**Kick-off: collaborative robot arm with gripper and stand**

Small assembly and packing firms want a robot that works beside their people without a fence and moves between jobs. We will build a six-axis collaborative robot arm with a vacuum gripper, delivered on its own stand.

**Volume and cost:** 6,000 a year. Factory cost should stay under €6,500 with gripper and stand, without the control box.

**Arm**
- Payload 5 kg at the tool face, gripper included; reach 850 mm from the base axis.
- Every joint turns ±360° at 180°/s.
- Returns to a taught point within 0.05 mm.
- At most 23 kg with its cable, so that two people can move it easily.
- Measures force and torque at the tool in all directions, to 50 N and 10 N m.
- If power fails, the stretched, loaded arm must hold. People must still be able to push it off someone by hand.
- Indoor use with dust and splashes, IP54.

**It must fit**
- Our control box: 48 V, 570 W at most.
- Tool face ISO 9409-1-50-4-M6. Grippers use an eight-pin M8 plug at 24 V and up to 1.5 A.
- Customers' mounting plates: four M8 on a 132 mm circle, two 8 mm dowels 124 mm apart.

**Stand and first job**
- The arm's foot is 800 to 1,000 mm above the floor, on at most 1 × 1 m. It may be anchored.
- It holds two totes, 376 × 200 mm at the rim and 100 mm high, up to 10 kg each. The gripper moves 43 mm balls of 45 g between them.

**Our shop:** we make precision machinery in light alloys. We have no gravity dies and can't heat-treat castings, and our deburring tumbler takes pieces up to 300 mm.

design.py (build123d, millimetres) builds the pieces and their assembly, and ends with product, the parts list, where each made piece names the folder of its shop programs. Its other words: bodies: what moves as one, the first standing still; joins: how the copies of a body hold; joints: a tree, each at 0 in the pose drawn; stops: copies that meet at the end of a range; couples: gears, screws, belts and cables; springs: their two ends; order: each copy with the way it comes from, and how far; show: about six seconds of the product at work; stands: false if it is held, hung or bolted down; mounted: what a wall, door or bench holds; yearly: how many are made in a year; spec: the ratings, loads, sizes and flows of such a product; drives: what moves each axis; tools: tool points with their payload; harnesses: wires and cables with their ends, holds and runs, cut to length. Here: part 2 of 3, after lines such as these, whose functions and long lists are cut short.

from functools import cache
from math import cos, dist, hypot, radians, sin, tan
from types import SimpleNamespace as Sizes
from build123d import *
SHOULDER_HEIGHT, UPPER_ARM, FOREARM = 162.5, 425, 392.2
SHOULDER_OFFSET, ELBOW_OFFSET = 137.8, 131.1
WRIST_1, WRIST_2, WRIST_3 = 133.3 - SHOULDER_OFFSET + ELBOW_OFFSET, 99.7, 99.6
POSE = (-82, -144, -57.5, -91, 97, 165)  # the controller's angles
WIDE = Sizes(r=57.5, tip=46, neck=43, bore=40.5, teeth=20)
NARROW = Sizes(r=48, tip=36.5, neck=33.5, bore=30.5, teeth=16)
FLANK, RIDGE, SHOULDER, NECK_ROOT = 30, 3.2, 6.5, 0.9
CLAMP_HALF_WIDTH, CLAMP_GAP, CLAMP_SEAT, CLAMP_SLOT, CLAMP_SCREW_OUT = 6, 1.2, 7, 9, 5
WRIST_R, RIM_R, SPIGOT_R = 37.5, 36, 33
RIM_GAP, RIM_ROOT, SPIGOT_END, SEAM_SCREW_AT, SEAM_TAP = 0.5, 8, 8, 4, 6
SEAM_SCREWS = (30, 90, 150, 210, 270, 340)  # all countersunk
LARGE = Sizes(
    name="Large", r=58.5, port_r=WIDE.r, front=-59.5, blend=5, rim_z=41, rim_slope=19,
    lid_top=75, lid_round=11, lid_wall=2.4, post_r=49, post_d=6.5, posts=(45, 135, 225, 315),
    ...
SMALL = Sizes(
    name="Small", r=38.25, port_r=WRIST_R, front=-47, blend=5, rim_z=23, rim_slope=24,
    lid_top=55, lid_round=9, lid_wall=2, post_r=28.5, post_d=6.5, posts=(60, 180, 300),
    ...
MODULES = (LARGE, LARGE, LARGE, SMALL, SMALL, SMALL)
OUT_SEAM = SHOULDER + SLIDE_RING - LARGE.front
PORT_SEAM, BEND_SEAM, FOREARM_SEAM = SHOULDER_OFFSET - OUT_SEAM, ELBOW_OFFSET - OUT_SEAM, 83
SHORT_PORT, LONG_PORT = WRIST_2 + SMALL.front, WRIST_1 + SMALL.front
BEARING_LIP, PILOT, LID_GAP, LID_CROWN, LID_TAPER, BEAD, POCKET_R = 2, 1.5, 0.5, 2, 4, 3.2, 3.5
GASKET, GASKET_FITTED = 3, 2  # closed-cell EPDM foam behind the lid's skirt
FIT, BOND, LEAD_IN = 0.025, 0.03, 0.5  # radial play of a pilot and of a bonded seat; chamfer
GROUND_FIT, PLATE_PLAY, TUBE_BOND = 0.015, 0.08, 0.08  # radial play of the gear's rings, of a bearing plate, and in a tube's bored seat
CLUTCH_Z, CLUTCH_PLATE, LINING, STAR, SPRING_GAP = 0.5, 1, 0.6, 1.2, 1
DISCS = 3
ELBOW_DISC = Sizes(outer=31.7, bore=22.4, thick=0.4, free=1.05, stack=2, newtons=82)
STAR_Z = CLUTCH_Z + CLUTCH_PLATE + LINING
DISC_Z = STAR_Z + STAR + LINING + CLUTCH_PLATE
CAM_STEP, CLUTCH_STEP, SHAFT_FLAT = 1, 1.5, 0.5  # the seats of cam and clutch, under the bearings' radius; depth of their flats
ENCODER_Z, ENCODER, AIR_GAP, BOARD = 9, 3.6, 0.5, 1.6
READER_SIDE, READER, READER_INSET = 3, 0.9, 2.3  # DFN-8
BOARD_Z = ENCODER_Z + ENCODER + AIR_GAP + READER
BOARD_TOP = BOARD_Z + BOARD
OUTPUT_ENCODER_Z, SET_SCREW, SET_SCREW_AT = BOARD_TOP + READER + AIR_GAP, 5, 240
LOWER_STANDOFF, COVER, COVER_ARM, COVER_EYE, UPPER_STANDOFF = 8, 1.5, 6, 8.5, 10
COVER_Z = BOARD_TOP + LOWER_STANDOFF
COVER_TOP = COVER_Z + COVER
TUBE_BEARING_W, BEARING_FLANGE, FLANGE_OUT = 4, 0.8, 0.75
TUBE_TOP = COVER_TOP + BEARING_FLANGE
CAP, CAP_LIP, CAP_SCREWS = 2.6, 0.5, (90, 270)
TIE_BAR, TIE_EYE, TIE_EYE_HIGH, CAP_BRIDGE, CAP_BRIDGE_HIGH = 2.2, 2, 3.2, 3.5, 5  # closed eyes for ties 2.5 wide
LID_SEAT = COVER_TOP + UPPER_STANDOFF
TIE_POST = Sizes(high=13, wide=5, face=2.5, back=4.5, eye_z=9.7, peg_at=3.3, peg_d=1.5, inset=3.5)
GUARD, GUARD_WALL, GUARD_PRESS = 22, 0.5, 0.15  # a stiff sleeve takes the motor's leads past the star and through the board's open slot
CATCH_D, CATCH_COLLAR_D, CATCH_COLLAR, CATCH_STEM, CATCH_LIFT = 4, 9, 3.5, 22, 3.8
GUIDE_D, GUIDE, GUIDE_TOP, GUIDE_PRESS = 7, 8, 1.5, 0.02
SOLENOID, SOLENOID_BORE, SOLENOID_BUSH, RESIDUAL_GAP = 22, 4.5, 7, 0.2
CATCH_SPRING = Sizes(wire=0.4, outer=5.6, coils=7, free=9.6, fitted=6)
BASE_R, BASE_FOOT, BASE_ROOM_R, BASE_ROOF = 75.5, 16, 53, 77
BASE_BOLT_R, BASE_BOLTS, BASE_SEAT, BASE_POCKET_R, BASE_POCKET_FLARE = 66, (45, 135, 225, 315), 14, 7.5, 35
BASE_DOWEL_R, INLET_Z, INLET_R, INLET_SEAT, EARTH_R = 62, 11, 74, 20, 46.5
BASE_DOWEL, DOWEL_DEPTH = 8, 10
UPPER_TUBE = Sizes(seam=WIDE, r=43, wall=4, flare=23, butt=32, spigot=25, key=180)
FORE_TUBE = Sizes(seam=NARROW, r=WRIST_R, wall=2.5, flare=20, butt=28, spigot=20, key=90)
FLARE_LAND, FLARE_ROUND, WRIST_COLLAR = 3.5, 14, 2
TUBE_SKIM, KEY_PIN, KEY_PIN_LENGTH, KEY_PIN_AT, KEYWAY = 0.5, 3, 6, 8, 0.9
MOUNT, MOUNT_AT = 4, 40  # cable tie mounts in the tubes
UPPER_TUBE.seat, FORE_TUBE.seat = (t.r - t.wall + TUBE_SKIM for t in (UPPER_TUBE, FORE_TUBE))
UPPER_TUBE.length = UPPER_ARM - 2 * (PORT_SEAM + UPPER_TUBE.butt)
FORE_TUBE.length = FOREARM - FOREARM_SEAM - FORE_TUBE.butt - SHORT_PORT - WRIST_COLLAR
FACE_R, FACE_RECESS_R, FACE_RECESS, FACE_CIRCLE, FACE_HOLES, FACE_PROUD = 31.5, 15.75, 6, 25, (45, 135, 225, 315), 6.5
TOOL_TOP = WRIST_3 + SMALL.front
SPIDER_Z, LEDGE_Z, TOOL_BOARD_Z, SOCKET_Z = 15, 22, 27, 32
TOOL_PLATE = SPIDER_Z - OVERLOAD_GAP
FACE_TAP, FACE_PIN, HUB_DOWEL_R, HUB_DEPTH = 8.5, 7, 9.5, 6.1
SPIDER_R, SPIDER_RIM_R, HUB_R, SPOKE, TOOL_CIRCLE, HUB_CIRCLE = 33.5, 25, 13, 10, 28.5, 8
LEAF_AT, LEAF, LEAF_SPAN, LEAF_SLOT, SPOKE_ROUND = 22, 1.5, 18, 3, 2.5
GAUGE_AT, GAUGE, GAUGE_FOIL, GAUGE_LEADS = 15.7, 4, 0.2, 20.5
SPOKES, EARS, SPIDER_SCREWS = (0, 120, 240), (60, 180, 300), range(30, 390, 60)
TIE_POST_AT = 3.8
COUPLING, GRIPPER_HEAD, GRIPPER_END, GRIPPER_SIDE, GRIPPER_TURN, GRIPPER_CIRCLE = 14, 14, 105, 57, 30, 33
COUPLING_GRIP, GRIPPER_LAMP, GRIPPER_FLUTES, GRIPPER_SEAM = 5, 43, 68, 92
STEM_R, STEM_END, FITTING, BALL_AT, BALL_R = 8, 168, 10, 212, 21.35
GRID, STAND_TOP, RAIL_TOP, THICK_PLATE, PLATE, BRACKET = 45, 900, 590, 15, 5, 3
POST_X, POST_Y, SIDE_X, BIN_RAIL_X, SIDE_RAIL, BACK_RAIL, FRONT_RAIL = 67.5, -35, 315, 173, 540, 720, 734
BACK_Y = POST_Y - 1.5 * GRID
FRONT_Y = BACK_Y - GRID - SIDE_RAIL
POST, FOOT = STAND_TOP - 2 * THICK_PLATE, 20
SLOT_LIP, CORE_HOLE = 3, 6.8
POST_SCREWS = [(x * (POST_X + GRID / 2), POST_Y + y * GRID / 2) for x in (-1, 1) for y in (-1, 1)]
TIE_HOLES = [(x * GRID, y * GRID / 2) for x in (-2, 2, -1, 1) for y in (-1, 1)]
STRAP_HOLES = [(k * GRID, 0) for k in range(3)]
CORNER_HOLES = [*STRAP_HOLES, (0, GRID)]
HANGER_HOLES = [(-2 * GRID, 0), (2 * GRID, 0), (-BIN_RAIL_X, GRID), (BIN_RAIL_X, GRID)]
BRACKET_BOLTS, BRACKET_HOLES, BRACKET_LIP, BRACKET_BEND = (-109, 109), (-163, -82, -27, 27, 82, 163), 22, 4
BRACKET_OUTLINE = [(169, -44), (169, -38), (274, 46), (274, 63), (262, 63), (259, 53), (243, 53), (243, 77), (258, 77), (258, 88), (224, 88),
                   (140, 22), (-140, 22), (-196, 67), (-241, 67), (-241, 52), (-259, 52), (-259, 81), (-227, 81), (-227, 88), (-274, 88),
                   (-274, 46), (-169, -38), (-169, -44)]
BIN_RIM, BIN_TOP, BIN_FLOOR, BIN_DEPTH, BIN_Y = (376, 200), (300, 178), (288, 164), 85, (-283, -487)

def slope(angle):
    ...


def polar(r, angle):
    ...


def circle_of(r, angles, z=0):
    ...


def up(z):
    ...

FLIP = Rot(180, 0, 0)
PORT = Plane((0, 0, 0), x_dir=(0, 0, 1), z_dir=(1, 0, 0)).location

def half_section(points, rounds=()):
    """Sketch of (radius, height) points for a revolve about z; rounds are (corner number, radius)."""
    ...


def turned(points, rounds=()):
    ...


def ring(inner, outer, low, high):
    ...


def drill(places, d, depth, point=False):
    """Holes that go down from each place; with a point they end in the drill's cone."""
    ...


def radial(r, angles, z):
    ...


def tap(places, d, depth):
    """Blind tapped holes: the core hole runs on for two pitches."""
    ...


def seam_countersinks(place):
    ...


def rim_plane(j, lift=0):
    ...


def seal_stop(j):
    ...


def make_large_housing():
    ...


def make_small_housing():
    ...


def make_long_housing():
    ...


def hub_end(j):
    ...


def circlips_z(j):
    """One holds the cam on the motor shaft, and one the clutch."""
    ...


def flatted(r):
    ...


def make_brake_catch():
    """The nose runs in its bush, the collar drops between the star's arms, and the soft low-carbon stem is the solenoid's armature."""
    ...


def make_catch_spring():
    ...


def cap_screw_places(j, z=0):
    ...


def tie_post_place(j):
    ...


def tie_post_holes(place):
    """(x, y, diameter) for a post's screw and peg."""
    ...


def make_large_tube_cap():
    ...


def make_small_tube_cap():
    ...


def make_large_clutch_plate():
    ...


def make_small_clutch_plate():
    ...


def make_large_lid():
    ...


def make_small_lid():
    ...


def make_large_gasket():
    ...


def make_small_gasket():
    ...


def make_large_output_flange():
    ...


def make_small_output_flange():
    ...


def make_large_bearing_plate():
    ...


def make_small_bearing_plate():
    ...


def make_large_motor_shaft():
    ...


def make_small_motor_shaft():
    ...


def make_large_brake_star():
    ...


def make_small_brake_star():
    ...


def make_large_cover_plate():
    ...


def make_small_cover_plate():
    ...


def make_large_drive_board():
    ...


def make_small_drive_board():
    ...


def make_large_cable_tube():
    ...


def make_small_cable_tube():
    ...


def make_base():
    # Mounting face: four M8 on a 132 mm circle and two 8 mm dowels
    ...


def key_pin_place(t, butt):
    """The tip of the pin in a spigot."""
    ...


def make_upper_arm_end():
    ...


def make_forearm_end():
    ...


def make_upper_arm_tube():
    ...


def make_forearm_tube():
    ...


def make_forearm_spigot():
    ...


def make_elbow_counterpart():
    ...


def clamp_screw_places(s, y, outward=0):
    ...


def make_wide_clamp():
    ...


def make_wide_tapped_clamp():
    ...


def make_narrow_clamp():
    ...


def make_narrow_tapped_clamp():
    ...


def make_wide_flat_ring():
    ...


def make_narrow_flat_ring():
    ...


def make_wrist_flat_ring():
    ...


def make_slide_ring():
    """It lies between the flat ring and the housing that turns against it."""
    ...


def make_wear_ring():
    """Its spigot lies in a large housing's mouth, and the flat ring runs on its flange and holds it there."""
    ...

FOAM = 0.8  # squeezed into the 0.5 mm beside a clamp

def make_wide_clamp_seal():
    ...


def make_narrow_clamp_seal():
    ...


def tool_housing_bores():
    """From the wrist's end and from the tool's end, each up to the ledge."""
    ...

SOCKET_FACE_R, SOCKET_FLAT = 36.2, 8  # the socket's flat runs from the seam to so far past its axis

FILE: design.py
def make_tool_housing():
    top, bottom = tool_housing_bores()
    with BuildPart() as part:
        revolve(half_section([(WRIST_R - 1, FACE_PROUD), (WRIST_R, FACE_PROUD + 1), (WRIST_R, TOOL_TOP - RIM_ROOT), (RIM_R, TOOL_TOP - RIM_ROOT),
                              (RIM_R, TOOL_TOP - RIM_GAP), *top, *bottom[::-1]]), Axis.Z)
        seam_countersinks(up(TOOL_TOP))
        drill(circle_of(TOOL_CIRCLE, SPIDER_SCREWS, TOOL_BOARD_Z), 3.4, TOOL_BOARD_Z - LEDGE_Z)
        drill(circle_of(TOOL_CIRCLE, EARS, TOOL_BOARD_Z), 3, TOOL_BOARD_Z - LEDGE_Z)
        with Locations((SOCKET_FACE_R, 0, SOCKET_Z - SOCKET_FLAT)):
            Box(2, WRIST_R, TOOL_TOP, align=(Align.MIN, Align.CENTER, Align.MIN), mode=Mode.SUBTRACT)
        drill(radial(WRIST_R, [0], SOCKET_Z), 8, 7)
    return part.part


def spider_windows(corner=SPOKE_ROUND):
    with BuildSketch() as windows:
        Circle(SPIDER_RIM_R)
        Circle(HUB_R, mode=Mode.SUBTRACT)
        with PolarLocations(SPIDER_R / 2, len(SPOKES)):
            Rectangle(SPIDER_R, SPOKE, mode=Mode.SUBTRACT)
        with PolarLocations(LEAF_AT + 5, len(SPOKES)):
            Rectangle(10, SPIDER_R, mode=Mode.SUBTRACT)
        fillet(windows.vertices(), corner)
    return windows.sketch


def make_sensor_spider():
    """Three spokes run from the hub to leaves in the rim, which give lengthwise; each is gauged for bending both ways, so all six loads are read."""
    # A push of 50 N strains the gauges by 16 millionths, or 1.3 microvolts a newton, which is twice the converter's noise
    # The wrist's 28 N m stress the round at a spoke's root to 175 MPa, and its brake's slip to 250; the metal yields at 503
    with BuildPart() as part:
        add(ring(0, SPIDER_R - FIT, SPIDER_Z, LEDGE_Z))
        chamfer(part.edges().filter_by(GeomType.CIRCLE).sort_by(Axis.Z)[-1], LEAD_IN)
        extrude(spider_windows(), amount=LEDGE_Z, mode=Mode.SUBTRACT)
        with BuildSketch(), PolarLocations(LEAF_AT + LEAF + LEAF_SLOT / 2, len(SPOKES)):
            SlotOverall(LEAF_SPAN, LEAF_SLOT, rotation=90)
        extrude(amount=LEDGE_Z, mode=Mode.SUBTRACT)
        drill(circle_of(TOOL_CIRCLE, SPIDER_SCREWS, LEDGE_Z), 3, LEDGE_Z)
        drill(circle_of(HUB_CIRCLE, EARS, LEDGE_Z), 4.2, LEDGE_Z)
        drill(circle_of(HUB_DOWEL_R, SPOKES, LEDGE_Z), 4.03, LEDGE_Z)  # reamed to slide on the dowels, which carry the torque
        drill([up(LEDGE_Z)], 8, LEDGE_Z)
    return part.part


def tool_plate_outline():
    """From the pilot that enters the spider's hub to the rim."""
    return [(3.6, SPIDER_Z + 3), (4 - FIT, SPIDER_Z + 2.6), (4 - FIT, SPIDER_Z), (HUB_R, SPIDER_Z), (HUB_R + 0.5, TOOL_PLATE),
            (FACE_R - 0.3, TOOL_PLATE), (FACE_R, TOOL_PLATE - LEAD_IN)]


def make_tool_plate():
    c = LEAD_IN
    with BuildPart() as part:
        revolve(half_section([(0, SPIDER_Z + 3), *tool_plate_outline(), (FACE_R, c), (FACE_R - c, 0), (FACE_RECESS_R + c, 0), (FACE_RECESS_R, c),
                              (FACE_RECESS_R, FACE_RECESS), (0, FACE_RECESS)]), Axis.Z)
        # all holes are blind, so none passes the seal by
        tap([p * FLIP for p in circle_of(FACE_CIRCLE, FACE_HOLES)], 6, FACE_TAP)
        drill([Pos(FACE_CIRCLE, 0) * FLIP], 6, FACE_PIN, point=True)
        tap(circle_of(HUB_CIRCLE, EARS, SPIDER_Z), 4, HUB_DEPTH)
        drill(circle_of(HUB_DOWEL_R, SPOKES, SPIDER_Z), 4, HUB_DEPTH, point=True)
    return part.part


TOOL_TIE_POST = Rot(0, 0, 75) * Pos(-TIE_POST_AT, 0)  # it faces the axis, and its screw's head hangs between those of the hub


def make_tool_board():
    with BuildPart() as part:
        with BuildSketch() as plan:
            Circle(SPIDER_RIM_R - 0.5)
            with Locations(*[Rot(0, 0, a) * Pos(TOOL_CIRCLE / 2, 0) for a in EARS]):
                SlotCenterToCenter(TOOL_CIRCLE, 6.4)
            fillet([v for v in plan.vertices() if hypot(v.X, v.Y) < SPIDER_RIM_R and abs(v.Y) > 0.1], 1)
            with PolarLocations(SPIDER_RIM_R, len(SPOKES)):  # the gauges' leads come up here
                SlotCenterToCenter(12, 6, mode=Mode.SUBTRACT)
            with Locations(*circle_of(TOOL_CIRCLE, EARS)):
                Circle(1.6, mode=Mode.SUBTRACT)
            for x, y, d in tie_post_holes(TOOL_TIE_POST):
                with Locations((x, y)):
                    Circle(d / 2, mode=Mode.SUBTRACT)
        extrude(amount=BOARD)
    return part.part


# ---- Gripper
GRIPPER_SCREWS = range(GRIPPER_TURN, 360, 90)


def coupling_outline():
    return [(FACE_RECESS_R - LEAD_IN, 4), (FACE_RECESS_R - FIT, 4 - LEAD_IN), (FACE_RECESS_R - FIT, 0), (WRIST_R - 1, 0), (WRIST_R, -1), (WRIST_R, -COUPLING)]


def make_coupling():
    with BuildPart() as part:
        revolve(half_section([(0, 4), *coupling_outline(), (0, -COUPLING)]), Axis.Z)
        drill(circle_of(FACE_CIRCLE, FACE_HOLES), 6.6, COUPLING)
        drill(circle_of(FACE_CIRCLE, FACE_HOLES, -COUPLING_GRIP), 11, COUPLING)
        drill(circle_of(FACE_CIRCLE, [0]), 6, COUPLING)
        drill(circle_of(GRIPPER_CIRCLE, GRIPPER_SCREWS), 4, COUPLING)
    return part.part


STEM, STEM_THREAD, STEM_BORE = STEM_END - GRIPPER_END, 10, 5


def make_cup_stem():
    """M10 x 1 into the gripper and M6 for the cup's fitting, both with sealant, and bored through for the air."""
    with BuildPart() as part:
        revolve(half_section([(0, STEM_THREAD), (4.3, STEM_THREAD), (5, STEM_THREAD - 0.7), (5, 2), (4.3, 2), (4.3, 0), (STEM_R, 0), (STEM_R, -STEM), (0, -STEM)]), Axis.Z)
        drill([up(STEM_THREAD)], STEM_BORE, STEM + STEM_THREAD)
        drill([up(-STEM) * FLIP], 6, 10)
    return part.part


# ---- Stand
def rail_section(across, high):
    """Slotted profile of across x high cells, for M8 slot nuts."""
    h = GRID / 2
    slot = [(h + 1, 4.2), (h - SLOT_LIP, 4.2), (h - SLOT_LIP, 10), (13.5, 10), (7.5, 4)]
    void = [(h, 20.3), (12.3, 20.3), (12.3, 12.5), (6, 6.2)]
    cells = [((i - (across - 1) / 2) * GRID, (k - (high - 1) / 2) * GRID) for i in range(across) for k in range(high)]
    with BuildSketch() as section:
        RectangleRounded(across * GRID, high * GRID, 2)
        for x, y in cells:
            free = {a: (round(x + polar(GRID, a)[0], 1), round(y + polar(GRID, a)[1], 1)) not in cells for a in range(0, 450, 90)}
            for a in range(0, 360, 90):
                half = slot if free[a] else void
                with Locations(Pos(x, y) * Rot(0, 0, a)):
                    Polygon(*half, *[(u, -v) for u, v in half[::-1]], align=None, mode=Mode.SUBTRACT)
                    if free[a] and free[a + 90]:
                        with Locations((16.3, 16.3)):
                            Rectangle(8, 8, mode=Mode.SUBTRACT)
        if across == high == 2:
            Rectangle(10, 10, mode=Mode.SUBTRACT)
        with Locations(*cells):
            Circle(CORE_HOLE / 2, mode=Mode.SUBTRACT)
    return section.sketch


def rail(across, high, length, tapped=()):
    with BuildPart() as part:
        extrude(rail_section(across, high), amount=length)
        if tapped:
            drill(tapped, 8, 22)
    return part.part


POST_TAPS = [end * Pos(GRID / 2, y * GRID / 2) for end in (up(POST), FLIP) for y in (-1, 1)]
LEG_TAPS = [Pos(0, -GRID / 2) * FLIP]


def make_post():
    return rail(2, 2, POST, POST_TAPS)


def make_leg():
    return rail(1, 2, RAIL_TOP - FOOT, LEG_TAPS)


def make_back_rail():
    return rail(1, 2, BACK_RAIL)


def make_front_rail():
    return rail(1, 2, FRONT_RAIL)


def make_side_rail():
    return rail(1, 1, SIDE_RAIL)


def flat_plate(corners, holes, thickness):
    with BuildPart() as part:
        with BuildSketch() as plan:
            Polygon(*corners, align=None)
            fillet(plan.vertices(), 5)
            with Locations(*holes):
                Circle(4.5, mode=Mode.SUBTRACT)
        extrude(amount=thickness)
    return part.part


def oblong(half, low, high):
    return [(-half, low), (half, low), (half, high), (-half, high)]


def make_top_plate():
    with BuildPart() as part:
        add(flat_plate(oblong(115, POST_Y - GRID - PLATE, 80), POST_SCREWS, THICK_PLATE))
        drill([Pos(x, y, THICK_PLATE) for x, y in POST_SCREWS], 14, 8.5)
        drill(circle_of(BASE_BOLT_R, BASE_BOLTS, THICK_PLATE) + circle_of(BASE_DOWEL_R, (0, 180), THICK_PLATE), 8, THICK_PLATE)
    return part.part


ANCHORS = [(x * 145, POST_Y + y * 80) for x in (-1, 1) for y in (-1, 1)]


def make_floor_plate():
    with BuildPart() as part:
        add(flat_plate(oblong(165, POST_Y - 100, POST_Y + 100), POST_SCREWS + ANCHORS, THICK_PLATE))
        drill([Pos(x, y) * FLIP for x, y in POST_SCREWS], 14, 8.5)
    return part.part


def make_tie_plate():
    return flat_plate(oblong(120, -GRID, GRID), TIE_HOLES, PLATE)


def make_corner_plate():
    h = GRID / 2
    return flat_plate([(-h, -h), (5 * h, -h), (5 * h, h), (h, 3 * h), (-h, 3 * h)], CORNER_HOLES, PLATE)


def make_strap_plate():
    h = GRID / 2
    return flat_plate([(-h, -h), (5 * h, -h), (5 * h, h), (-h, h)], STRAP_HOLES, PLATE)


def make_hanger_plate():
    return flat_plate(oblong(BIN_RAIL_X + GRID / 2, -GRID / 2, 1.5 * GRID), HANGER_HOLES, PLATE)


def make_pendant_bracket():
    half, low = BRACKET_OUTLINE[0]
    with BuildPart() as part:
        with BuildSketch() as plan:
            Polygon(*BRACKET_OUTLINE, align=None)
            fillet([v for v in plan.vertices() if v.Y > low], 2)
            with Locations(*[(x, 0) for x in BRACKET_BOLTS + BRACKET_HOLES]):
                Circle(4.5, mode=Mode.SUBTRACT)
        extrude(amount=BRACKET)
        revolve(part.faces().sort_by(Axis.Y)[0], Axis((0, low, BRACKET + BRACKET_BEND), (-1, 0, 0)), 90)
        extrude(part.faces().sort_by(Axis.Z)[-1], amount=BRACKET_LIP - BRACKET - BRACKET_BEND, dir=(0, 0, 1))
    return part.part


# ---- Bought parts: the arm's screws are of class 12.9 and precoated, which locks and seals them
HEADS = {2: (3.8, 1.5), 3: (5.5, 2.5), 4: (7, 3), 5: (8.5, 4), 6: (10, 5), 8: (13, 6)}  # ISO 4762: head and key


def screw_with(head, d, length, key, socket):
    top = head[-1][1]
    with BuildPart() as part:
        revolve(half_section([(0, -length), (0.38 * d, -length), (d / 2, 0.12 * d - length), *head, (0, top)]), Axis.Z)
        with BuildSketch(Plane.XY.offset(top)):
            RegularPolygon(key / 2, 6, major_radius=False)
        extrude(amount=-socket, mode=Mode.SUBTRACT)
    return part.part


@cache
def make_cap_screw(d, length):
    head, key = HEADS[d]
    return screw_with([(d / 2, 0), (head / 2, 0), (head / 2, 0.9 * d), (0.45 * head, d)], d, length, key, 0.55 * d)


def make_button_screw():
    return screw_with([(4, 0), (7, 0), (7, 0.7), (6.3, 1.8), (4.8, 3.3), (2.9, 4.4)], 8, 16, 5, 2.6)


def make_seam_screw():
    return screw_with([(1.5, -1.25), (2.75, 0)], 3, 8, 2.3, 1)


def make_set_screw():
    return screw_with([(1, 0)], 2, SET_SCREW, 0.9, 1.5)


def make_lid_screw():
    return screw_with([(1.5, 0), (2.8, 0), (2.8, 1.1), (2.4, 1.9), (1.6, 2.4)], 3, 8, 2.3, 1.2)


def make_standoff(length):
    with BuildPart() as part:
        with BuildSketch():
            RegularPolygon(2.5, 6, major_radius=False)
        extrude(amount=length)
        add(ring(0, 1.5, -6, 0))
        drill([up(length)], 3, length - 2)
    return part.part


def make_stator(j):
    low, high = j.stack
    bore, coil = j.rotor_r + 0.5, j.stator_r - 1.5
    with BuildPart() as part:
        revolve(half_section([(bore, low), (bore + 1, low), (bore + 1, low - j.winding), (coil, low - j.winding), (coil, low), (j.stator_r - BOND - 0.4, low),
                              (j.stator_r - BOND, low + 0.4), (j.stator_r - BOND, high - 0.4), (j.stator_r - BOND - 0.4, high), (coil, high), (coil, high + j.winding),
                              (bore + 1, high + j.winding), (bore + 1, high), (bore, high)], [(2, 1.5), (3, 1.5), (10, 1.5), (11, 1.5)]), Axis.Z)
        with Locations((0, 0, (low + high) / 2)), PolarLocations(bore, 18):
            Box(1.6, 1.5, high - low, mode=Mode.SUBTRACT)
    return part.part


def make_wave_generator(j):
    low, high, r = j.spline_z + 1, j.spline_z + j.spline_w, j.flex_r - 0.65
    with BuildPart() as part:
        add(ring(0, r, low, high))
        for z in (low, high - 1):  # the race of its thin ball bearing
            add(ring(0.8 * r, 0.94 * r, z, z + 1), mode=Mode.SUBTRACT)
        with BuildSketch(Plane.XY.offset(low)):
            add(flatted(j.shaft_r - CAM_STEP - 0.01))  # a light press fit, which a puller undoes
        extrude(amount=j.spline_w, mode=Mode.SUBTRACT)
        add(ring(0, j.shaft_r - 0.7, high - 0.3, high), mode=Mode.SUBTRACT)
        add(ring(0, j.shaft_r + 3, low, circlips_z(j)[0] + j.circlip), mode=Mode.SUBTRACT)
    return part.part


def brim_z(j):
    return j.seat - j.plate - j.brim


def bolted_ring(points, circle, angles, d, top, depth):
    with BuildPart() as part:
        revolve(half_section(points), Axis.Z)
        drill(circle_of(circle, angles, top), d, depth)
    return part.part


def make_flexspline(j):
    z, r, mouth = brim_z(j), j.gear_r - GROUND_FIT, j.spline_z + 1
    return bolted_ring([(j.flex_r - 0.6, mouth), (j.flex_r, mouth), (j.flex_r, z), (r, z), (r, z + j.brim), (j.race_r + 1, z + j.brim), (j.race_r + 1, z + 0.6),
                        (j.flex_r - 0.6, z + 0.6)], j.gear_circle, j.gear_screws, j.screw + 0.4, z + j.brim, j.brim)


def make_rigid_ring(j):
    low, high, r = j.spline_z, j.spline_z + j.spline_w, j.spline_r - GROUND_FIT
    return bolted_ring([(j.flex_r + 0.05, low), (r - 0.4, low), (r, low + 0.4), (r, high), (j.flex_r + 0.05, high)], j.out_circle, j.out_screws, j.screw + 0.4, high, j.spline_w)


def make_roller_inner(j):
    """The inner ring with the vee of its crossed rollers, and the pilot for the circular spline."""
    low, high, middle, r = j.spline_z + j.spline_w, brim_z(j) - 1, brim_z(j) - j.outer_w / 2, j.race_r - 0.03
    return bolted_ring([(j.flex_r + 1, low), (j.spline_r, low), (j.spline_r, low - PILOT), (r, low - PILOT), (r, middle - 2), (r + 2, middle), (r, middle + 2),
                        (r, high), (j.flex_r + 1, high)], j.out_circle, j.out_screws, j.screw, low + 9, 9)


def make_roller_outer(j):
    low, high, middle, r = brim_z(j) - j.outer_w, brim_z(j), brim_z(j) - j.outer_w / 2, j.race_r
    return bolted_ring([(r, low), (j.gear_r - GROUND_FIT, low), (j.gear_r - GROUND_FIT, high), (r, high), (r, middle + 2), (r + 2, middle), (r, middle - 2)],
                       j.gear_circle, j.gear_screws, j.screw + 0.4, high, j.outer_w)


def make_ball_inner(j):
    r, w = j.shaft_r, j.bearing_w
    return turned([(r, 0.3), (r + 0.3, 0), (ball_race(j), 0), (ball_race(j), w), (r + 0.3, w), (r, w - 0.3)])


def ball_race(j):
    return j.shaft_r + 0.32 * (j.bearing_r - j.shaft_r)


def make_ball_outer(j):
    r, w = j.bearing_r, j.bearing_w
    return turned([(ball_race(j) + 0.05, 0), (r - 0.3, 0), (r, 0.3), (r, w - 0.3), (r - 0.3, w), (ball_race(j) + 0.05, w)])


def make_tube_bearing_inner(j):
    return ring(j.tube_r, j.tube_r + 1, -TUBE_BEARING_W, 0)


def make_tube_bearing_outer(j):
    race, r = j.tube_r + 1.05, j.tube_bearing_r
    return turned([(race, -TUBE_BEARING_W), (r - 0.2, -TUBE_BEARING_W), (r, 0.2 - TUBE_BEARING_W), (r, -BEARING_FLANGE), (r + FLANGE_OUT, -BEARING_FLANGE),
                   (r + FLANGE_OUT, 0), (race, 0)])


def make_lip_seal(inner, outer, width):
    """The lip is drawn 0.1 into its shaft."""
    case = outer - 0.3 * (outer - inner)
    return turned([(inner + 0.3, 0), (outer, 0), (outer, width), (case, width), (case, 1), (inner + 0.9, 1), (inner + 0.6, width), (inner - 0.1, width - 0.6)])


def make_disc_spring(inner, outer, thick=0.4, fitted=SPRING_GAP):
    """Nearly as fitted: it is drawn 0.1 into both its seats."""
    return turned([(inner, fitted + 0.1 - thick), (outer, -0.1), (outer, thick - 0.1), (inner, fitted + 0.1)])


def make_clutch_spring(s):
    return make_disc_spring(s.bore / 2, s.outer / 2, s.thick, s.stack / DISCS)


def disc_places(j):
    """Every second disc is turned over, so the stack bears on the plate with a rim and on the circlip with a bore."""
    return [up(DISC_Z + (k + k % 2) * j.disc.stack / DISCS) * Rot(180 * (k % 2), 0, 0) for k in range(DISCS)]


def make_catch_bush():
    r, outer = CATCH_D / 2, GUIDE_D / 2
    return turned([(r, -GUIDE), (outer - 0.2, -GUIDE), (outer, LEAD_IN - GUIDE), (outer, 0), (r, 0)], [(4, 0.6)])


def make_lead_guard(j):
    """It goes in from the stator's side, and the winding shuts its flange in."""
    r, w = j.lead_d / 2, GUARD_WALL
    return turned([(r - w, -w), (r + w, -w), (r + w, 0), (r, 0), (r, GUARD - LEAD_IN), (r - 0.2, GUARD), (r - w, GUARD)], [(0, 0.4)])


def make_wire_bush(j):
    """It keeps the wires off the metal edge where they leave the output flange."""
    b, bore = j.bush, j.tube_bore - j.bush.wall
    return turned([(bore, -b.wall), (b.flange_r, -b.wall), (b.flange_r, 0), (j.tube_bore, 0), (j.tube_bore, b.length - b.wall), (bore, b.length - b.wall)], [(0, b.wall)])


def make_circlip(j):
    with BuildPart() as part:
        add(ring(j.groove_r, j.groove_r + 2.2 * j.circlip, 0, j.circlip))
        with Locations((j.shaft_r, 0)):
            Box(8, 2, 8, mode=Mode.SUBTRACT)
    return part.part


def encoder_bores(j):
    return {"motor": j.shaft_r - CLUTCH_STEP, "output": j.tube_r + FIT}


def make_encoder_ring(j, side):
    """A set screw holds it: its air gap is set with a gauge, and it comes off for a new board or brake star."""
    with BuildPart() as part:
        add(ring(encoder_bores(j)[side], j.encoder_r, 0, ENCODER))
        drill(radial(j.encoder_r, [0], ENCODER / 2), 2, j.encoder_r)
    return part.part


def make_solenoid():
    """It stands on the board, and its bush goes through; a brass disc keeps the catch off its core, so that no magnetism is left to hold it."""
    bush, core = CATCH_LIFT + CATCH_COLLAR + CATCH_SPRING.fitted - BOARD_TOP, CATCH_LIFT + CATCH_STEM + RESIDUAL_GAP - BOARD_TOP
    bore, r = SOLENOID_BORE / 2, SOLENOID_BUSH / 2
    return turned([(bore, bush), (r, bush), (r, 0), (6.5, 0), (6.5, SOLENOID - 0.5), (6, SOLENOID), (0, SOLENOID), (0, core), (bore, core)])


def make_strain_gauge():
    """The foil is folded over a spoke's root: one full bridge lies on top, and the other on the two flanks."""
    with BuildPart() as part:
        with Locations((GAUGE_AT - GAUGE / 2, 0, GAUGE_FOIL)):
            Box(GAUGE, SPOKE + 2 * GAUGE_FOIL, LEDGE_Z - SPIDER_Z, align=(Align.MIN, Align.CENTER, Align.MAX))
            Box(2 * GAUGE, SPOKE - 1, GAUGE_FOIL, align=(Align.MIN, Align.CENTER, Align.MAX))
        Box(SPIDER_R, SPOKE, LEDGE_Z, align=(Align.MIN, Align.CENTER, Align.MAX), mode=Mode.SUBTRACT)
    return part.part


def make_tie_post():
    """The wires lie on its face toward +x; their tie goes through the closed eye behind it."""
    p = TIE_POST
    with BuildPart() as part:
        with BuildSketch(), Locations(((p.face - p.back) / 2, 0)):
            RectangleRounded(p.face + p.back, p.wide, 1)
        extrude(amount=p.high)
        with Locations((p.face - TIE_BAR - TIE_EYE / 2, 0, p.eye_z)):
            Box(TIE_EYE, p.wide, TIE_EYE_HIGH, mode=Mode.SUBTRACT)
        add(Pos(-p.peg_at, 0) * ring(0, p.peg_d / 2, 0.2 - BOARD, 0))
        drill([FLIP], 2, 5.5)
    return part.part


def make_cable_gland():
    with BuildPart() as part:
        with BuildSketch():
            RegularPolygon(8.5, 6, major_radius=False)
        extrude(amount=5)
        add(turned([(0, -10), (8, -10), (8, 8), (6.5, 16), (0, 16)]))
        drill([up(16)], 10, 26)
    return part.part


def make_tie_mount():
    """Its adhesive back follows the tube's bore."""
    with BuildPart() as part:
        Box(MOUNT, 10, 14, align=(Align.MAX, Align.CENTER, Align.CENTER))
        add(Pos(-WRIST_R, 0) * Rot(0, 0, 180) * ring(0, WRIST_R, -7, 7), mode=Mode.INTERSECT)
        with Locations((-2.2, 0)):
            Box(1.4, 10, 4, mode=Mode.SUBTRACT)
    return part.part


def make_tool_socket():
    with BuildPart() as part:
        with BuildSketch():
            RegularPolygon(5, 6, major_radius=False)
        extrude(amount=2)
        add(ring(0, 4, -7, 7))
    return part.part


def make_tool_plug():
    """Angled M8 plug; its cable leaves along +x."""
    with BuildPart() as part:
        add(turned([(4, 2.5), (5, 2.5), (5, 9), (4.5, 9), (4.5, 19), (0, 19), (0, 7), (4, 7)], [(4, 2)]))
        add(up(14) * PORT * turned([(0, 0), (4, 0), (4, 12), (2.8, 20), (0, 20)]))
    return part.part


def make_gripper():
    with BuildPart() as part:
        add(ring(0, WRIST_R, -COUPLING - GRIPPER_HEAD, -COUPLING))
        with BuildSketch(Plane.XY.offset(-GRIPPER_END)):
            RectangleRounded(GRIPPER_SIDE, GRIPPER_SIDE, 4, rotation=GRIPPER_TURN)
        extrude(amount=GRIPPER_END - COUPLING - GRIPPER_HEAD)
        chamfer(part.faces().sort_by(Axis.Z)[0].edges(), 1.5)
        with BuildSketch(Plane.XY.offset(-GRIPPER_SEAM)):  # seam of the end cover
            Circle(GRIPPER_SIDE)
            RectangleRounded(GRIPPER_SIDE - 1.2, GRIPPER_SIDE - 1.2, 3.4, rotation=GRIPPER_TURN, mode=Mode.SUBTRACT)
        extrude(amount=0.8, mode=Mode.SUBTRACT)
        lamp, flutes = (radial(GRIPPER_SIDE / 2, [GRIPPER_TURN - 90], -z)[0] for z in (GRIPPER_LAMP, GRIPPER_FLUTES))
        add(lamp * turned([(0, 0), (2.5, 0), (2.5, 0.8), (0, 0.8)], [(2, 0.6)]))
        with BuildSketch(Plane(flutes)), GridLocations(0, 16, 1, 2):
            SlotOverall(38, 4)
        extrude(amount=-1.5, mode=Mode.SUBTRACT)
        drill(circle_of(GRIPPER_CIRCLE, GRIPPER_SCREWS, -COUPLING), 4.4, GRIPPER_HEAD)
        drill([up(-GRIPPER_END) * FLIP], 10, STEM_THREAD + 2)
    return part.part


def make_cup_fitting():
    with BuildPart() as part:
        with BuildSketch():
            RegularPolygon(9.5, 6, major_radius=False)
        extrude(amount=-FITTING)
        add(turned([(0, 8), (0, -FITTING - 5), (4.3, -FITTING - 5), (4.9, -FITTING - 3), (4.5, -FITTING - 3), (4.5, -FITTING),  # barb
                    (3, -FITTING), (3, 8)]))
        drill([up(8)], 3.5, FITTING + 13)
    return part.part


def make_suction_cup():
    """One and a half bellows; the lip lies on the ball."""
    top = -STEM_END - FITTING
    lip = [(r, z - BALL_AT) for r, z in (polar(BALL_R - 0.1, a) for a in (52, 60, 68))]
    return turned([(4.4, top), (8, top), (8, top - 3), (12, top - 7), (9, top - 11.5), (lip[0][0] + 0.8, lip[0][1] + 0.6), *lip,
                   (7.5, top - 11.5), (10.2, top - 7), (8, top - 5), (4.4, top - 5)])


def make_slot_nut():
    with BuildPart() as part:
        Box(20, 18, 5.8, align=(Align.CENTER, Align.CENTER, Align.MAX))
        drill([up(0)], 8, 6)
    return part.part


def make_gusset():
    side = 2 * GRID
    with BuildPart() as part:
        with BuildSketch():
            Polygon((0, 0), (side, 0), (side, PLATE), (PLATE, side), (0, side), align=None)
        extrude(amount=GRID, both=True)
        with Locations((PLATE, PLATE)):
            Box(side, side, side - 2 * PLATE, align=(Align.MIN, Align.MIN, Align.CENTER), mode=Mode.SUBTRACT)
        spots = [(u * GRID, z * GRID) for u in (0.5, 1.5) for z in (-0.5, 0.5)]
        drill([Pos(u, PLATE, z) * Rot(-90, 0, 0) for u, z in spots] + [Pos(PLATE, u, z) * Rot(0, 90, 0) for u, z in spots], 9, PLATE)
    return part.part


def make_bin():
    """Tapered tote with a stepped rim, four lid lugs and a sunk panel in each long side."""
    with BuildPart() as part:
        with BuildSketch():
            RectangleRounded(*BIN_RIM, 12)
        extrude(amount=14)
        with BuildSketch(Plane.XY.offset(2.5)):
            RectangleRounded(BIN_RIM[0] - 36, BIN_TOP[1], 10)
        extrude(amount=14, mode=Mode.SUBTRACT)
        for inset, mode in ((0, Mode.ADD), (2.5, Mode.SUBTRACT)):
            for z, (w, d) in ((inset - BIN_DEPTH, BIN_FLOOR), (2.5, BIN_TOP)):
                with BuildSketch(Plane.XY.offset(z)):
                    RectangleRounded(w - 2 * inset, d - 2 * inset, 14 - inset)
                    with Locations((0, d / 2), (0, -d / 2)):
                        Rectangle(60 + 2 * inset, 10 + 2 * inset, mode=Mode.SUBTRACT)
            loft(mode=mode)
        with Locations((0, 0, 17)), GridLocations(164, BIN_RIM[1] - 9, 2, 2):
            Box(80, 9, 8)
        with Locations((0, 0, 14)), GridLocations(BIN_RIM[0] - 20, 55, 2, 3):
            Box(9, 30, 12, mode=Mode.SUBTRACT)
    return part.part


# ---- Places
STAND = up(STAND_TOP) * Rot(0, 0, -90)
HOUSE, OUTPUT = [None] * 6, [None] * 6  # each module's housing, and its output side
OUTPUT[0] = STAND * up(SHOULDER_HEIGHT)
HOUSE[0] = OUTPUT[0] * Rot(0, 0, POSE[0])
OUTPUT[1] = HOUSE[0] * PORT * up(SHOULDER_OFFSET)
HOUSE[1] = OUTPUT[1] * Rot(0, 0, POSE[1] + 90)
HOUSE[2] = HOUSE[1] * Pos(UPPER_ARM, 0, 0) * Rot(0, 0, 180)
OUTPUT[2] = HOUSE[2] * Rot(0, 0, POSE[2] + 180)
BEND = OUTPUT[2] * up(-ELBOW_OFFSET)
HOUSE[3] = BEND * Pos(FOREARM, 0, 0) * Rot(0, 180, 0)
OUTPUT[3] = HOUSE[3] * Rot(0, 0, -POSE[3] - 90)
HOUSE[4] = OUTPUT[3] * (PORT * up(WRIST_1)).inverse()
OUTPUT[4] = HOUSE[4] * Rot(0, 0, -POSE[4])
HOUSE[5] = OUTPUT[4] * (PORT * up(WRIST_2)).inverse()
OUTPUT[5] = HOUSE[5] * Rot(0, 0, -POSE[5])
TOOL = OUTPUT[5] * up(-WRIST_3)
DECKS = [h * up(j.deck) for h, j in zip(HOUSE, MODULES)]
CATCHES = [d * Pos(0, -j.catch_r) for d, j in zip(DECKS, MODULES)]
CLAMPED = [OUTPUT[0] * up(-OUT_SEAM), OUTPUT[1] * up(-OUT_SEAM), HOUSE[1] * PORT * up(PORT_SEAM), HOUSE[2] * PORT * up(PORT_SEAM),
           OUTPUT[2] * up(-OUT_SEAM), BEND * PORT * up(FOREARM_SEAM)]
SCREWED = [HOUSE[3] * PORT * up(SHORT_PORT)] + [o * up(SMALL.front) for o in OUTPUT[3:]]
SOCKET = TOOL * radial(SOCKET_FACE_R, [0], SOCKET_Z)[0]
INLET = STAND * radial(INLET_R, [180], INLET_Z)[0]
EARTH = STAND * Pos(0, EARTH_R, BASE_ROOF) * FLIP

TIE_MOUNTS = [seam * Pos(t.r - t.wall, 0, t.butt + z) for seam, t in ((CLAMPED[2], UPPER_TUBE), (CLAMPED[5] * Rot(0, 0, 180), FORE_TUBE))
              for z in (MOUNT_AT, t.length - MOUNT_AT)]
KEY_PINS = [seam * key_pin_place(t, butt) for seam, t, butt in ((CLAMPED[2], UPPER_TUBE, UPPER_TUBE.butt), (CLAMPED[3], UPPER_TUBE, UPPER_TUBE.butt),
                                                                (CLAMPED[5], FORE_TUBE, FORE_TUBE.butt), (SCREWED[0], FORE_TUBE, WRIST_COLLAR))]
TIE_POSTS = [d * tie_post_place(j) * up(BOARD_TOP) for d, j in zip(DECKS, MODULES)] + [TOOL * TOOL_TIE_POST * up(TOOL_BOARD_Z + BOARD)]
GAUGES = [TOOL * Rot(0, 0, a) * up(LEDGE_Z) for a in SPOKES]


def frame(origin, x, z):
    return Plane(origin, x_dir=x, z_dir=z).location


X, Y, Z = Vector(1, 0, 0), Vector(0, 1, 0), Vector(0, 0, 1)
RAIL_MID, FRONT_FACE, LEG_X = RAIL_TOP - GRID, FRONT_Y - GRID / 2, (FRONT_RAIL + GRID) / 2
TIE_PLATES = [frame((0, POST_Y - GRID, STAND_TOP - THICK_PLATE - GRID), X, -Y), frame((0, POST_Y + GRID, RAIL_TOP + GRID), X, Y)]
CORNERS = {"Corner plate-1": frame((-SIDE_X, BACK_Y, RAIL_TOP + PLATE), X, -Z), "Strap plate-1": frame((SIDE_X, BACK_Y, RAIL_TOP), -Y, Z),
           "Corner plate-2": frame((-SIDE_X, FRONT_Y, RAIL_TOP), X, Z), "Corner plate-3": frame((SIDE_X, FRONT_Y, RAIL_TOP), Y, Z)}
HANGER_PLATES = [frame((0, BACK_Y, RAIL_MID - GRID), X, -Z), frame((0, FRONT_Y, RAIL_MID - GRID - PLATE), X, Z)]
GUSSETS = [frame((-POST_X - GRID, POST_Y - GRID, RAIL_MID), -X, -Z), frame((POST_X + GRID, POST_Y - GRID, RAIL_MID), X, Z),
           frame((-FRONT_RAIL / 2, FRONT_FACE, RAIL_MID), X, -Z), frame((FRONT_RAIL / 2, FRONT_FACE, RAIL_MID), -X, Z)]
PENDANT = frame((0, FRONT_FACE, RAIL_TOP - GRID / 2), X, -Y)


def slot_bolts():
    """Each bolt of the stand: the rail, what it holds, its place on the rail's face with x along the slot, and its grip."""
    bolts = []

    def bolt(rail_name, held, spot, along, out, grip=PLATE):
        bolts.append(Sizes(rail=rail_name, held=held, place=frame(spot, along, out), grip=grip, number=len(bolts) + 1))

    for k, place in enumerate(TIE_PLATES):
        for x, y in TIE_HOLES[:8 - 4 * k]:
            bolt(f"Post-{1 + (x > 0)}", f"Tie plate-{k + 1}", (place * Pos(x, y)).position, Z, place.z_axis.direction)
    for k, place in enumerate(GUSSETS):
        for z in (-GRID / 2, GRID / 2):
            for u in (GRID / 2, 1.5 * GRID):
                bolt(("Back rail-1", "Front rail-1")[k // 2], f"Gusset-{k + 1}", (place * Pos(u, 0, z)).position, X, place.y_axis.direction)
            bolt(f"{('Post', 'Leg')[k // 2]}-{k % 2 + 1}", f"Gusset-{k + 1}", (place * Pos(0, 1.5 * GRID, z)).position, Z, place.x_axis.direction)
    for k, (name, place) in enumerate(CORNERS.items()):
        for hole in CORNER_HOLES if "Corner" in name else STRAP_HOLES:
            x, y, _ = (place * Pos(*hole)).position
            on_side = FRONT_Y + 1 < y < BACK_Y - 1
            bolt(f"Side rail-{k % 2 + 1}" if on_side else ("Back rail-1", "Front rail-1")[k // 2], name, (x, y, RAIL_TOP), Y if on_side else X, Z)
    for k, place in enumerate(HANGER_PLATES):
        for hole in HANGER_HOLES:
            x, y, _ = (place * Pos(*hole)).position
            bolt(f"Side rail-{3 + (x > 0)}" if hole[1] else ("Back rail-1", "Front rail-1")[k], f"Hanger plate-{k + 1}", (x, y, RAIL_MID - GRID), Y if hole[1] else X, -Z)
    for x in BRACKET_BOLTS:
        bolt("Front rail-1", "Pendant bracket-1", (PENDANT * Pos(x, 0)).position, X, -Y, BRACKET)
    return bolts


BOLTS = slot_bolts()

if __name__ == "__main__":
    def each(piece, frames, spots=(Pos(),)):
        return [place * spot * piece for place in frames for spot in spots]

    L, S, BIG, WRIST = LARGE, SMALL, HOUSE[:3], HOUSE[3:]
    bearings = {j.name: [up(j.front_bearing), up(j.deck - BEARING_LIP - j.bearing_w)] for j in (L, S)}
    posts = [d * p for d, j in zip(DECKS, MODULES) for p in circle_of(j.post_r, j.posts)]
    lid_seats = [d * p for d, j in zip(DECKS, MODULES) for p in circle_of(j.post_r, j.posts, LID_SEAT + j.lid_wall)]
    readers = [d * Pos(side * (j.encoder_r - READER_INSET), 0, z + READER / 2) for d, j in zip(DECKS, MODULES)
               for side, z in ((-1, BOARD_Z - READER), (1, BOARD_TOP), (-1, BOARD_TOP))]
    clutch, linings = [up(CLUTCH_Z), up(DISC_Z - CLUTCH_PLATE)], [up(STAR_Z - LINING), up(STAR_Z + STAR)]
    gaskets = {j.name: [rim_plane(j).location * Pos(GASKET_FITTED / 2 * slope(j.rim_slope), 0, (GASKET_FITTED - GASKET) / 2)] for j in (L, S)}
    magnets = {side: [d * up(z) * Rot(0, 0, SET_SCREW_AT) for d in DECKS] for side, z in (("motor", ENCODER_Z), ("output", OUTPUT_ENCODER_Z))}
    set_screws = [magnets[side][k] * radial(bore - FIT + SET_SCREW, [0], ENCODER / 2)[0] for k, j in enumerate(MODULES) for side, bore in encoder_bores(j).items()]
    assembly = Compound(children=[
        STAND * make_base(),  # Base-1
        *each(make_cap_screw(8, 25), [STAND], circle_of(BASE_BOLT_R, BASE_BOLTS, BASE_SEAT)),  # Base bolt
        *each(ring(0, BASE_DOWEL / 2, 0, 20), [STAND], circle_of(BASE_DOWEL_R, (90, 270), -12)),  # Base dowel
        INLET * make_cable_gland(),  # Cable gland-1
        EARTH * make_cap_screw(4, 6),  # Earth screw-1
        *each(make_large_housing(), BIG),  # Large housing
        *each(make_small_housing(), WRIST[::2]),  # Small housing
        WRIST[1] * make_long_housing(),  # Long housing-1
        *each(make_large_lid(), BIG),  # Large lid
        *each(make_large_gasket(), BIG, gaskets["Large"]),  # Large gasket
        *each(make_stator(L), BIG),  # Large stator
        *each(ring(L.shaft_r + 1.25, L.rotor_r, *L.stack), BIG),  # Large rotor
        *each(make_large_motor_shaft(), BIG),  # Large motor shaft
        *each(make_ball_inner(L), BIG, bearings["Large"]),  # Large bearing inner ring
        *each(make_ball_outer(L), BIG, bearings["Large"]),  # Large bearing outer ring
        *each(make_disc_spring(L.bearing_r - 2.6, L.bearing_r - 0.2), BIG, [up(L.front_bearing - SPRING_GAP)]),  # Large preload spring
        *each(make_large_bearing_plate(), BIG),  # Large bearing plate
        *each(make_lip_seal(L.shaft_r, *L.shaft_seal), BIG, [up(L.front_bearing - SPRING_GAP - 0.5) * FLIP]),  # Large shaft seal
        *each(make_wave_generator(L), BIG),  # Large wave generator
        *each(make_flexspline(L), BIG),  # Large flexspline
        *each(make_rigid_ring(L), OUTPUT[:3]),  # Large circular spline
        *each(make_roller_outer(L), BIG),  # Large crossed roller outer ring
        *each(make_roller_inner(L), OUTPUT[:3]),  # Large crossed roller inner ring
        *each(make_cap_screw(L.screw, L.gear_screw), BIG, [p * FLIP for p in circle_of(L.gear_circle, L.gear_screws, brim_z(L) - L.outer_w)]),  # Large gear screw
        *each(make_lip_seal(L.out_r, L.seal_r, L.seal_w), BIG, [up(seal_stop(L) - L.seal_w)]),  # Large output seal
        *each(make_large_output_flange(), OUTPUT[:3]),  # Large output flange
        *each(make_lip_seal(L.shaft_r - CLUTCH_STEP, *L.nose_seal), OUTPUT[:3], [up(L.spline_z - L.nose_seal[1])]),  # Large nose seal
        *each(make_cap_screw(L.screw, L.out_screw), OUTPUT[:3], [p * FLIP for p in circle_of(L.out_circle, L.out_screws, L.spline_z - L.out_web)]),  # Large output screw
        *each(make_large_cable_tube(), OUTPUT[:3]),  # Large cable tube
        *each(make_wire_bush(L), OUTPUT[:3], [up(hub_end(L))]),  # Large wire bush
        *each(make_lead_guard(L), BIG, [Pos(0, L.lead_r, L.back)]),  # Large lead guard
        *each(make_large_clutch_plate(), DECKS[:3], clutch),  # Large clutch plate
        *each(make_large_brake_star(), DECKS[:3], [up(STAR_Z)]),  # Large brake star
        *each(make_clutch_spring(L.disc), DECKS[:2], disc_places(L)),  # Large clutch spring
        *each(make_clutch_spring(ELBOW_DISC), DECKS[2:3], disc_places(L)),  # Elbow clutch spring
        *each(ring(L.lining_bore, L.star_root, 0, LINING), DECKS[:3], linings),  # Large clutch lining
        *each(make_circlip(L), BIG, [up(z) for z in circlips_z(L)]),  # Large circlip
        *each(make_encoder_ring(L, "motor"), magnets["motor"][:3]),  # Large motor encoder ring
        *each(make_encoder_ring(L, "output"), magnets["output"][:3]),  # Large output encoder ring
        *each(make_large_drive_board(), DECKS[:3], [up(BOARD_Z)]),  # Large drive board
        *each(make_large_cover_plate(), DECKS[:3], [up(COVER_Z)]),  # Large cover plate
        *each(make_large_tube_cap(), DECKS[:3], [up(COVER_TOP)]),  # Large tube cap
        *each(make_tube_bearing_inner(L), DECKS[:3], [up(TUBE_TOP)]),  # Large tube bearing inner ring
        *each(make_tube_bearing_outer(L), DECKS[:3], [up(TUBE_TOP)]),  # Large tube bearing outer ring
        *each(make_small_lid(), WRIST),  # Small lid
        *each(make_small_gasket(), WRIST, gaskets["Small"]),  # Small gasket
        *each(make_stator(S), WRIST),  # Small stator
        *each(ring(S.shaft_r + 1.25, S.rotor_r, *S.stack), WRIST),  # Small rotor
        *each(make_small_motor_shaft(), WRIST),  # Small motor shaft
        *each(make_ball_inner(S), WRIST, bearings["Small"]),  # Small bearing inner ring
        *each(make_ball_outer(S), WRIST, bearings["Small"]),  # Small bearing outer ring
        *each(make_disc_spring(S.bearing_r - 2.6, S.bearing_r - 0.2), WRIST, [up(S.front_bearing - SPRING_GAP)]),  # Small preload spring
        *each(make_small_bearing_plate(), WRIST),  # Small bearing plate
        *each(make_lip_seal(S.shaft_r, *S.shaft_seal), WRIST, [up(S.front_bearing - SPRING_GAP - 0.5) * FLIP]),  # Small shaft seal
        *each(make_wave_generator(S), WRIST),  # Small wave generator
        *each(make_flexspline(S), WRIST),  # Small flexspline
        *each(make_rigid_ring(S), OUTPUT[3:]),  # Small circular spline
        *each(make_roller_outer(S), WRIST),  # Small crossed roller outer ring
        *each(make_roller_inner(S), OUTPUT[3:]),  # Small crossed roller inner ring
        *each(make_cap_screw(S.screw, S.gear_screw), WRIST, [p * FLIP for p in circle_of(S.gear_circle, S.gear_screws, brim_z(S) - S.outer_w)]),  # Small gear screw
        *each(make_lip_seal(S.out_r, S.seal_r, S.seal_w), WRIST, [up(seal_stop(S) - S.seal_w)]),  # Small output seal
        *each(make_small_output_flange(), OUTPUT[3:]),  # Small output flange
        *each(make_lip_seal(S.shaft_r - CLUTCH_STEP, *S.nose_seal), OUTPUT[3:], [up(S.spline_z - S.nose_seal[1])]),  # Small nose seal
        *each(make_cap_screw(S.screw, S.out_screw), OUTPUT[3:], [p * FLIP for p in circle_of(S.out_circle, S.out_screws, S.spline_z - S.out_web)]),  # Small output screw
        *each(make_small_cable_tube(), OUTPUT[3:]),  # Small cable tube
        *each(make_wire_bush(S), OUTPUT[3:], [up(hub_end(S))]),  # Small wire bush
        *each(make_lead_guard(S), WRIST, [Pos(0, S.lead_r, S.back)]),  # Small lead guard
        *each(make_small_clutch_plate(), DECKS[3:], clutch),  # Small clutch plate
        *each(make_small_brake_star(), DECKS[3:], [up(STAR_Z)]),  # Small brake star
        *each(make_clutch_spring(S.disc), DECKS[3:], disc_places(S)),  # Small clutch spring
        *each(ring(S.lining_bore, S.star_root, 0, LINING), DECKS[3:], linings),  # Small clutch lining
        *each(make_circlip(S), WRIST, [up(z) for z in circlips_z(S)]),  # Small circlip
        *each(make_encoder_ring(S, "motor"), magnets["motor"][3:]),  # Small motor encoder ring
        *each(make_encoder_ring(S, "output"), magnets["output"][3:]),  # Small output encoder ring
        *each(make_small_drive_board(), DECKS[3:], [up(BOARD_Z)]),  # Small drive board
        *each(make_small_cover_plate(), DECKS[3:], [up(COVER_Z)]),  # Small cover plate
        *each(make_small_tube_cap(), DECKS[3:], [up(COVER_TOP)]),  # Small tube cap
        *each(make_tube_bearing_inner(S), DECKS[3:], [up(TUBE_TOP)]),  # Small tube bearing inner ring
        *each(make_tube_bearing_outer(S), DECKS[3:], [up(TUBE_TOP)]),  # Small tube bearing outer ring
        *each(make_wear_ring(), BIG, [up(L.front)]),  # Wear ring
        *each(make_set_screw(), set_screws),  # Encoder set screw
        *each(make_cap_screw(2, 5), [d * p for d, j in zip(DECKS, MODULES) for p in cap_screw_places(j, COVER_TOP + CAP)]),  # Tube cap screw
        *each(make_catch_bush(), CATCHES, [up(GUIDE_TOP)]),  # Catch bush
        *each(make_brake_catch(), CATCHES, [up(CATCH_LIFT)]),  # Brake catch
        *each(make_catch_spring(), CATCHES, [up(CATCH_LIFT + CATCH_COLLAR)]),  # Catch spring
        *each(make_solenoid(), CATCHES, [up(BOARD_TOP)]),  # Brake solenoid
        *each(ring(0, SOLENOID_BORE / 2, 0, RESIDUAL_GAP), CATCHES, [up(CATCH_LIFT + CATCH_STEM)]),  # Residual disc
        *each(Box(READER_SIDE, READER_SIDE, READER), readers),  # Encoder reader
        *each(make_standoff(LOWER_STANDOFF), posts, [up(BOARD_TOP)]),  # Lower standoff
        *each(make_standoff(UPPER_STANDOFF), posts, [up(COVER_TOP)]),  # Upper standoff
        *each(make_lid_screw(), lid_seats),  # Lid screw
        *each(make_upper_arm_end(), CLAMPED[2:4]),  # Upper arm end
        CLAMPED[2] * up(UPPER_TUBE.butt) * Rot(0, 0, UPPER_TUBE.key) * make_upper_arm_tube(),  # Upper arm tube-1
        BEND * make_elbow_counterpart(),  # Elbow counterpart-1
        CLAMPED[5] * make_forearm_end(),  # Forearm end-1
        CLAMPED[5] * up(FORE_TUBE.butt) * Rot(0, 0, FORE_TUBE.key) * make_forearm_tube(),  # Forearm tube-1
        SCREWED[0] * make_forearm_spigot(),  # Forearm spigot-1
        *each(ring(0, KEY_PIN / 2, 0, KEY_PIN_LENGTH), KEY_PINS, [up(-KEY_PIN_LENGTH)]),  # Key pin
        *each(make_tie_mount(), TIE_MOUNTS),  # Tie mount
        *each(make_wide_clamp(), CLAMPED[:5]),  # Wide clamp
        *each(make_wide_tapped_clamp(), CLAMPED[:5]),  # Wide tapped clamp
        *each(make_wide_clamp_seal(), CLAMPED[:5], [up(-(SHOULDER + CLAMP_HALF_WIDTH + FOAM) / 2)]),  # Wide clamp seal
        *each(make_wide_flat_ring(), CLAMPED[:5]),  # Wide flat ring
        CLAMPED[5] * make_narrow_clamp(),  # Narrow clamp-1
        CLAMPED[5] * make_narrow_tapped_clamp(),  # Narrow tapped clamp-1
        CLAMPED[5] * up(-(SHOULDER + CLAMP_HALF_WIDTH + FOAM) / 2) * make_narrow_clamp_seal(),  # Narrow clamp seal-1
        CLAMPED[5] * make_narrow_flat_ring(),  # Narrow flat ring-1
        *each(make_cap_screw(5, 16), CLAMPED[:5], clamp_screw_places(WIDE, CLAMP_SEAT)),  # Clamp screw
        *each(make_cap_screw(5, 16), CLAMPED[5:], clamp_screw_places(NARROW, CLAMP_SEAT)),  # Clamp screw
        *each(make_seam_screw(), SCREWED, radial(RIM_R - 0.15, SEAM_SCREWS, -SEAM_SCREW_AT)),  # Seam screw
        *each(make_slide_ring(), SCREWED),  # Slide ring
        *each(make_wrist_flat_ring(), SCREWED),  # Wrist flat ring
        TOOL * make_tool_housing(),  # Tool housing-1
        TOOL * make_sensor_spider(),  # Sensor spider-1
        TOOL * make_tool_plate(),  # Tool plate-1
        TOOL * up(FACE_PROUD + LEAD_IN) * make_lip_seal(FACE_R, SPIDER_R, 3),  # Tool seal-1
        *each(make_strain_gauge(), GAUGES),  # Strain gauge
        *each(make_cap_screw(4, 12), [TOOL], circle_of(HUB_CIRCLE, EARS, LEDGE_Z)),  # Hub screw
        *each(ring(0, 2, 0, 12), [TOOL], circle_of(HUB_DOWEL_R, SPOKES, LEDGE_Z - 12)),  # Hub dowel
        *each(make_cap_screw(3, 10), [TOOL], circle_of(TOOL_CIRCLE, SPIDER_SCREWS, TOOL_BOARD_Z)),  # Spider screw
        TOOL * up(TOOL_BOARD_Z) * make_tool_board(),  # Tool board-1
        *each(make_tie_post(), TIE_POSTS),  # Tie post
        *each(make_cap_screw(2, 6), TIE_POSTS, [up(-BOARD) * FLIP]),  # Tie post screw
        *each(make_cap_screw(3, 6), [TOOL], circle_of(TOOL_CIRCLE, EARS, TOOL_BOARD_Z + BOARD)),  # Tool board screw
        SOCKET * make_tool_socket(),  # Tool socket-1
        SOCKET * make_tool_plug(),  # Tool plug-1
        TOOL * make_coupling(),  # Coupling-1
        TOOL * Pos(FACE_CIRCLE, 0, -6) * ring(0, 3, 0, 12),  # Coupling dowel-1
        *each(make_cap_screw(6, 12), [TOOL], [p * FLIP for p in circle_of(FACE_CIRCLE, FACE_HOLES, -COUPLING_GRIP)]),  # Coupling screw
        TOOL * make_gripper(),  # Vacuum gripper-1
        *each(make_cap_screw(4, 20), [TOOL], [p * FLIP for p in circle_of(GRIPPER_CIRCLE, GRIPPER_SCREWS, -COUPLING - GRIPPER_HEAD)]),  # Gripper screw
        TOOL * up(-GRIPPER_END) * make_cup_stem(),  # Cup stem-1
        TOOL * up(-STEM_END) * make_cup_fitting(),  # Cup fitting-1
        TOOL * make_suction_cup(),  # Suction cup-1
        *each(Sphere(BALL_R), [TOOL * up(-BALL_AT), Pos(33, BIN_Y[0] + 45, RAIL_MID - BIN_DEPTH + 2.5 + BALL_R)]),  # Golf ball
        make_floor_plate(),  # Floor plate-1
        *each(make_post(), [Pos(-POST_X, POST_Y, THICK_PLATE) * Rot(0, 0, 180), Pos(POST_X, POST_Y, THICK_PLATE)]),  # Post
        up(STAND_TOP - THICK_PLATE) * make_top_plate(),  # Top plate-1
        *each(make_cap_screw(8, 25), [Pos(x, y, z) * turn for z, turn in ((8.5, FLIP), (STAND_TOP - 8.5, Pos())) for x, y in POST_SCREWS]),  # Post screw
        frame((-BACK_RAIL / 2, BACK_Y, RAIL_MID), Y, X) * make_back_rail(),  # Back rail-1
        frame((-FRONT_RAIL / 2, FRONT_Y, RAIL_MID), Y, X) * make_front_rail(),  # Front rail-1
        *each(make_side_rail(), [frame((side * x, FRONT_Y + GRID / 2, RAIL_MID + z), X, Y) for x, z in ((SIDE_X, GRID / 2), (BIN_RAIL_X, -GRID / 2)) for side in (-1, 1)]),  # Side rail
        *each(make_leg(), [Pos(side * LEG_X, FRONT_FACE - GRID, FOOT) for side in (-1, 1)]),  # Leg
        *each(turned([(0, -FOOT), (25, -FOOT), (25, 5 - FOOT), (8, -6), (8, 0), (4, 0), (4, 18), (0, 18)]), [Pos(side * LEG_X, FRONT_FACE - 1.5 * GRID, FOOT) for side in (-1, 1)]),  # Foot
        *each(make_tie_plate(), TIE_PLATES),  # Tie plate
        *each(make_corner_plate(), [place for name, place in CORNERS.items() if "Corner" in name]),  # Corner plate
        CORNERS["Strap plate-1"] * make_strap_plate(),  # Strap plate-1
        *each(make_hanger_plate(), HANGER_PLATES),  # Hanger plate
        *each(make_gusset(), GUSSETS),  # Gusset
        PENDANT * make_pendant_bracket(),  # Pendant bracket-1
        *each(make_slot_nut(), [b.place * up(-SLOT_LIP) for b in BOLTS]),  # Slot nut
        *each(make_button_screw(), [b.place * up(b.grip) for b in BOLTS]),  # Stand screw
        *each(make_bin(), [Pos(0, y, RAIL_MID) for y in BIN_Y]),  # Bin
    ])


# ---- Product
def point(place, *spot):
    return [round(v, 3) for v in (place * Pos(*spot)).position]


def way(place, *vector):
    return [round(v, 6) for v in (place * Pos(*vector)).position - place.position]


def some(name, count, k=0):
    """The k-th set of so many copies."""
    return [f"{name}-{k * count + i + 1}" for i in range(count)]


def made(name, material, finish, **more):
    return {name: {"folder": name.lower().replace(" ", "_"), "material": material, "finish": finish, **more}}


def bought(name, what, material, grams, finish, **more):
    return {name: {"bought": what, "material": material, "grams": grams, "finish": finish, **more}}
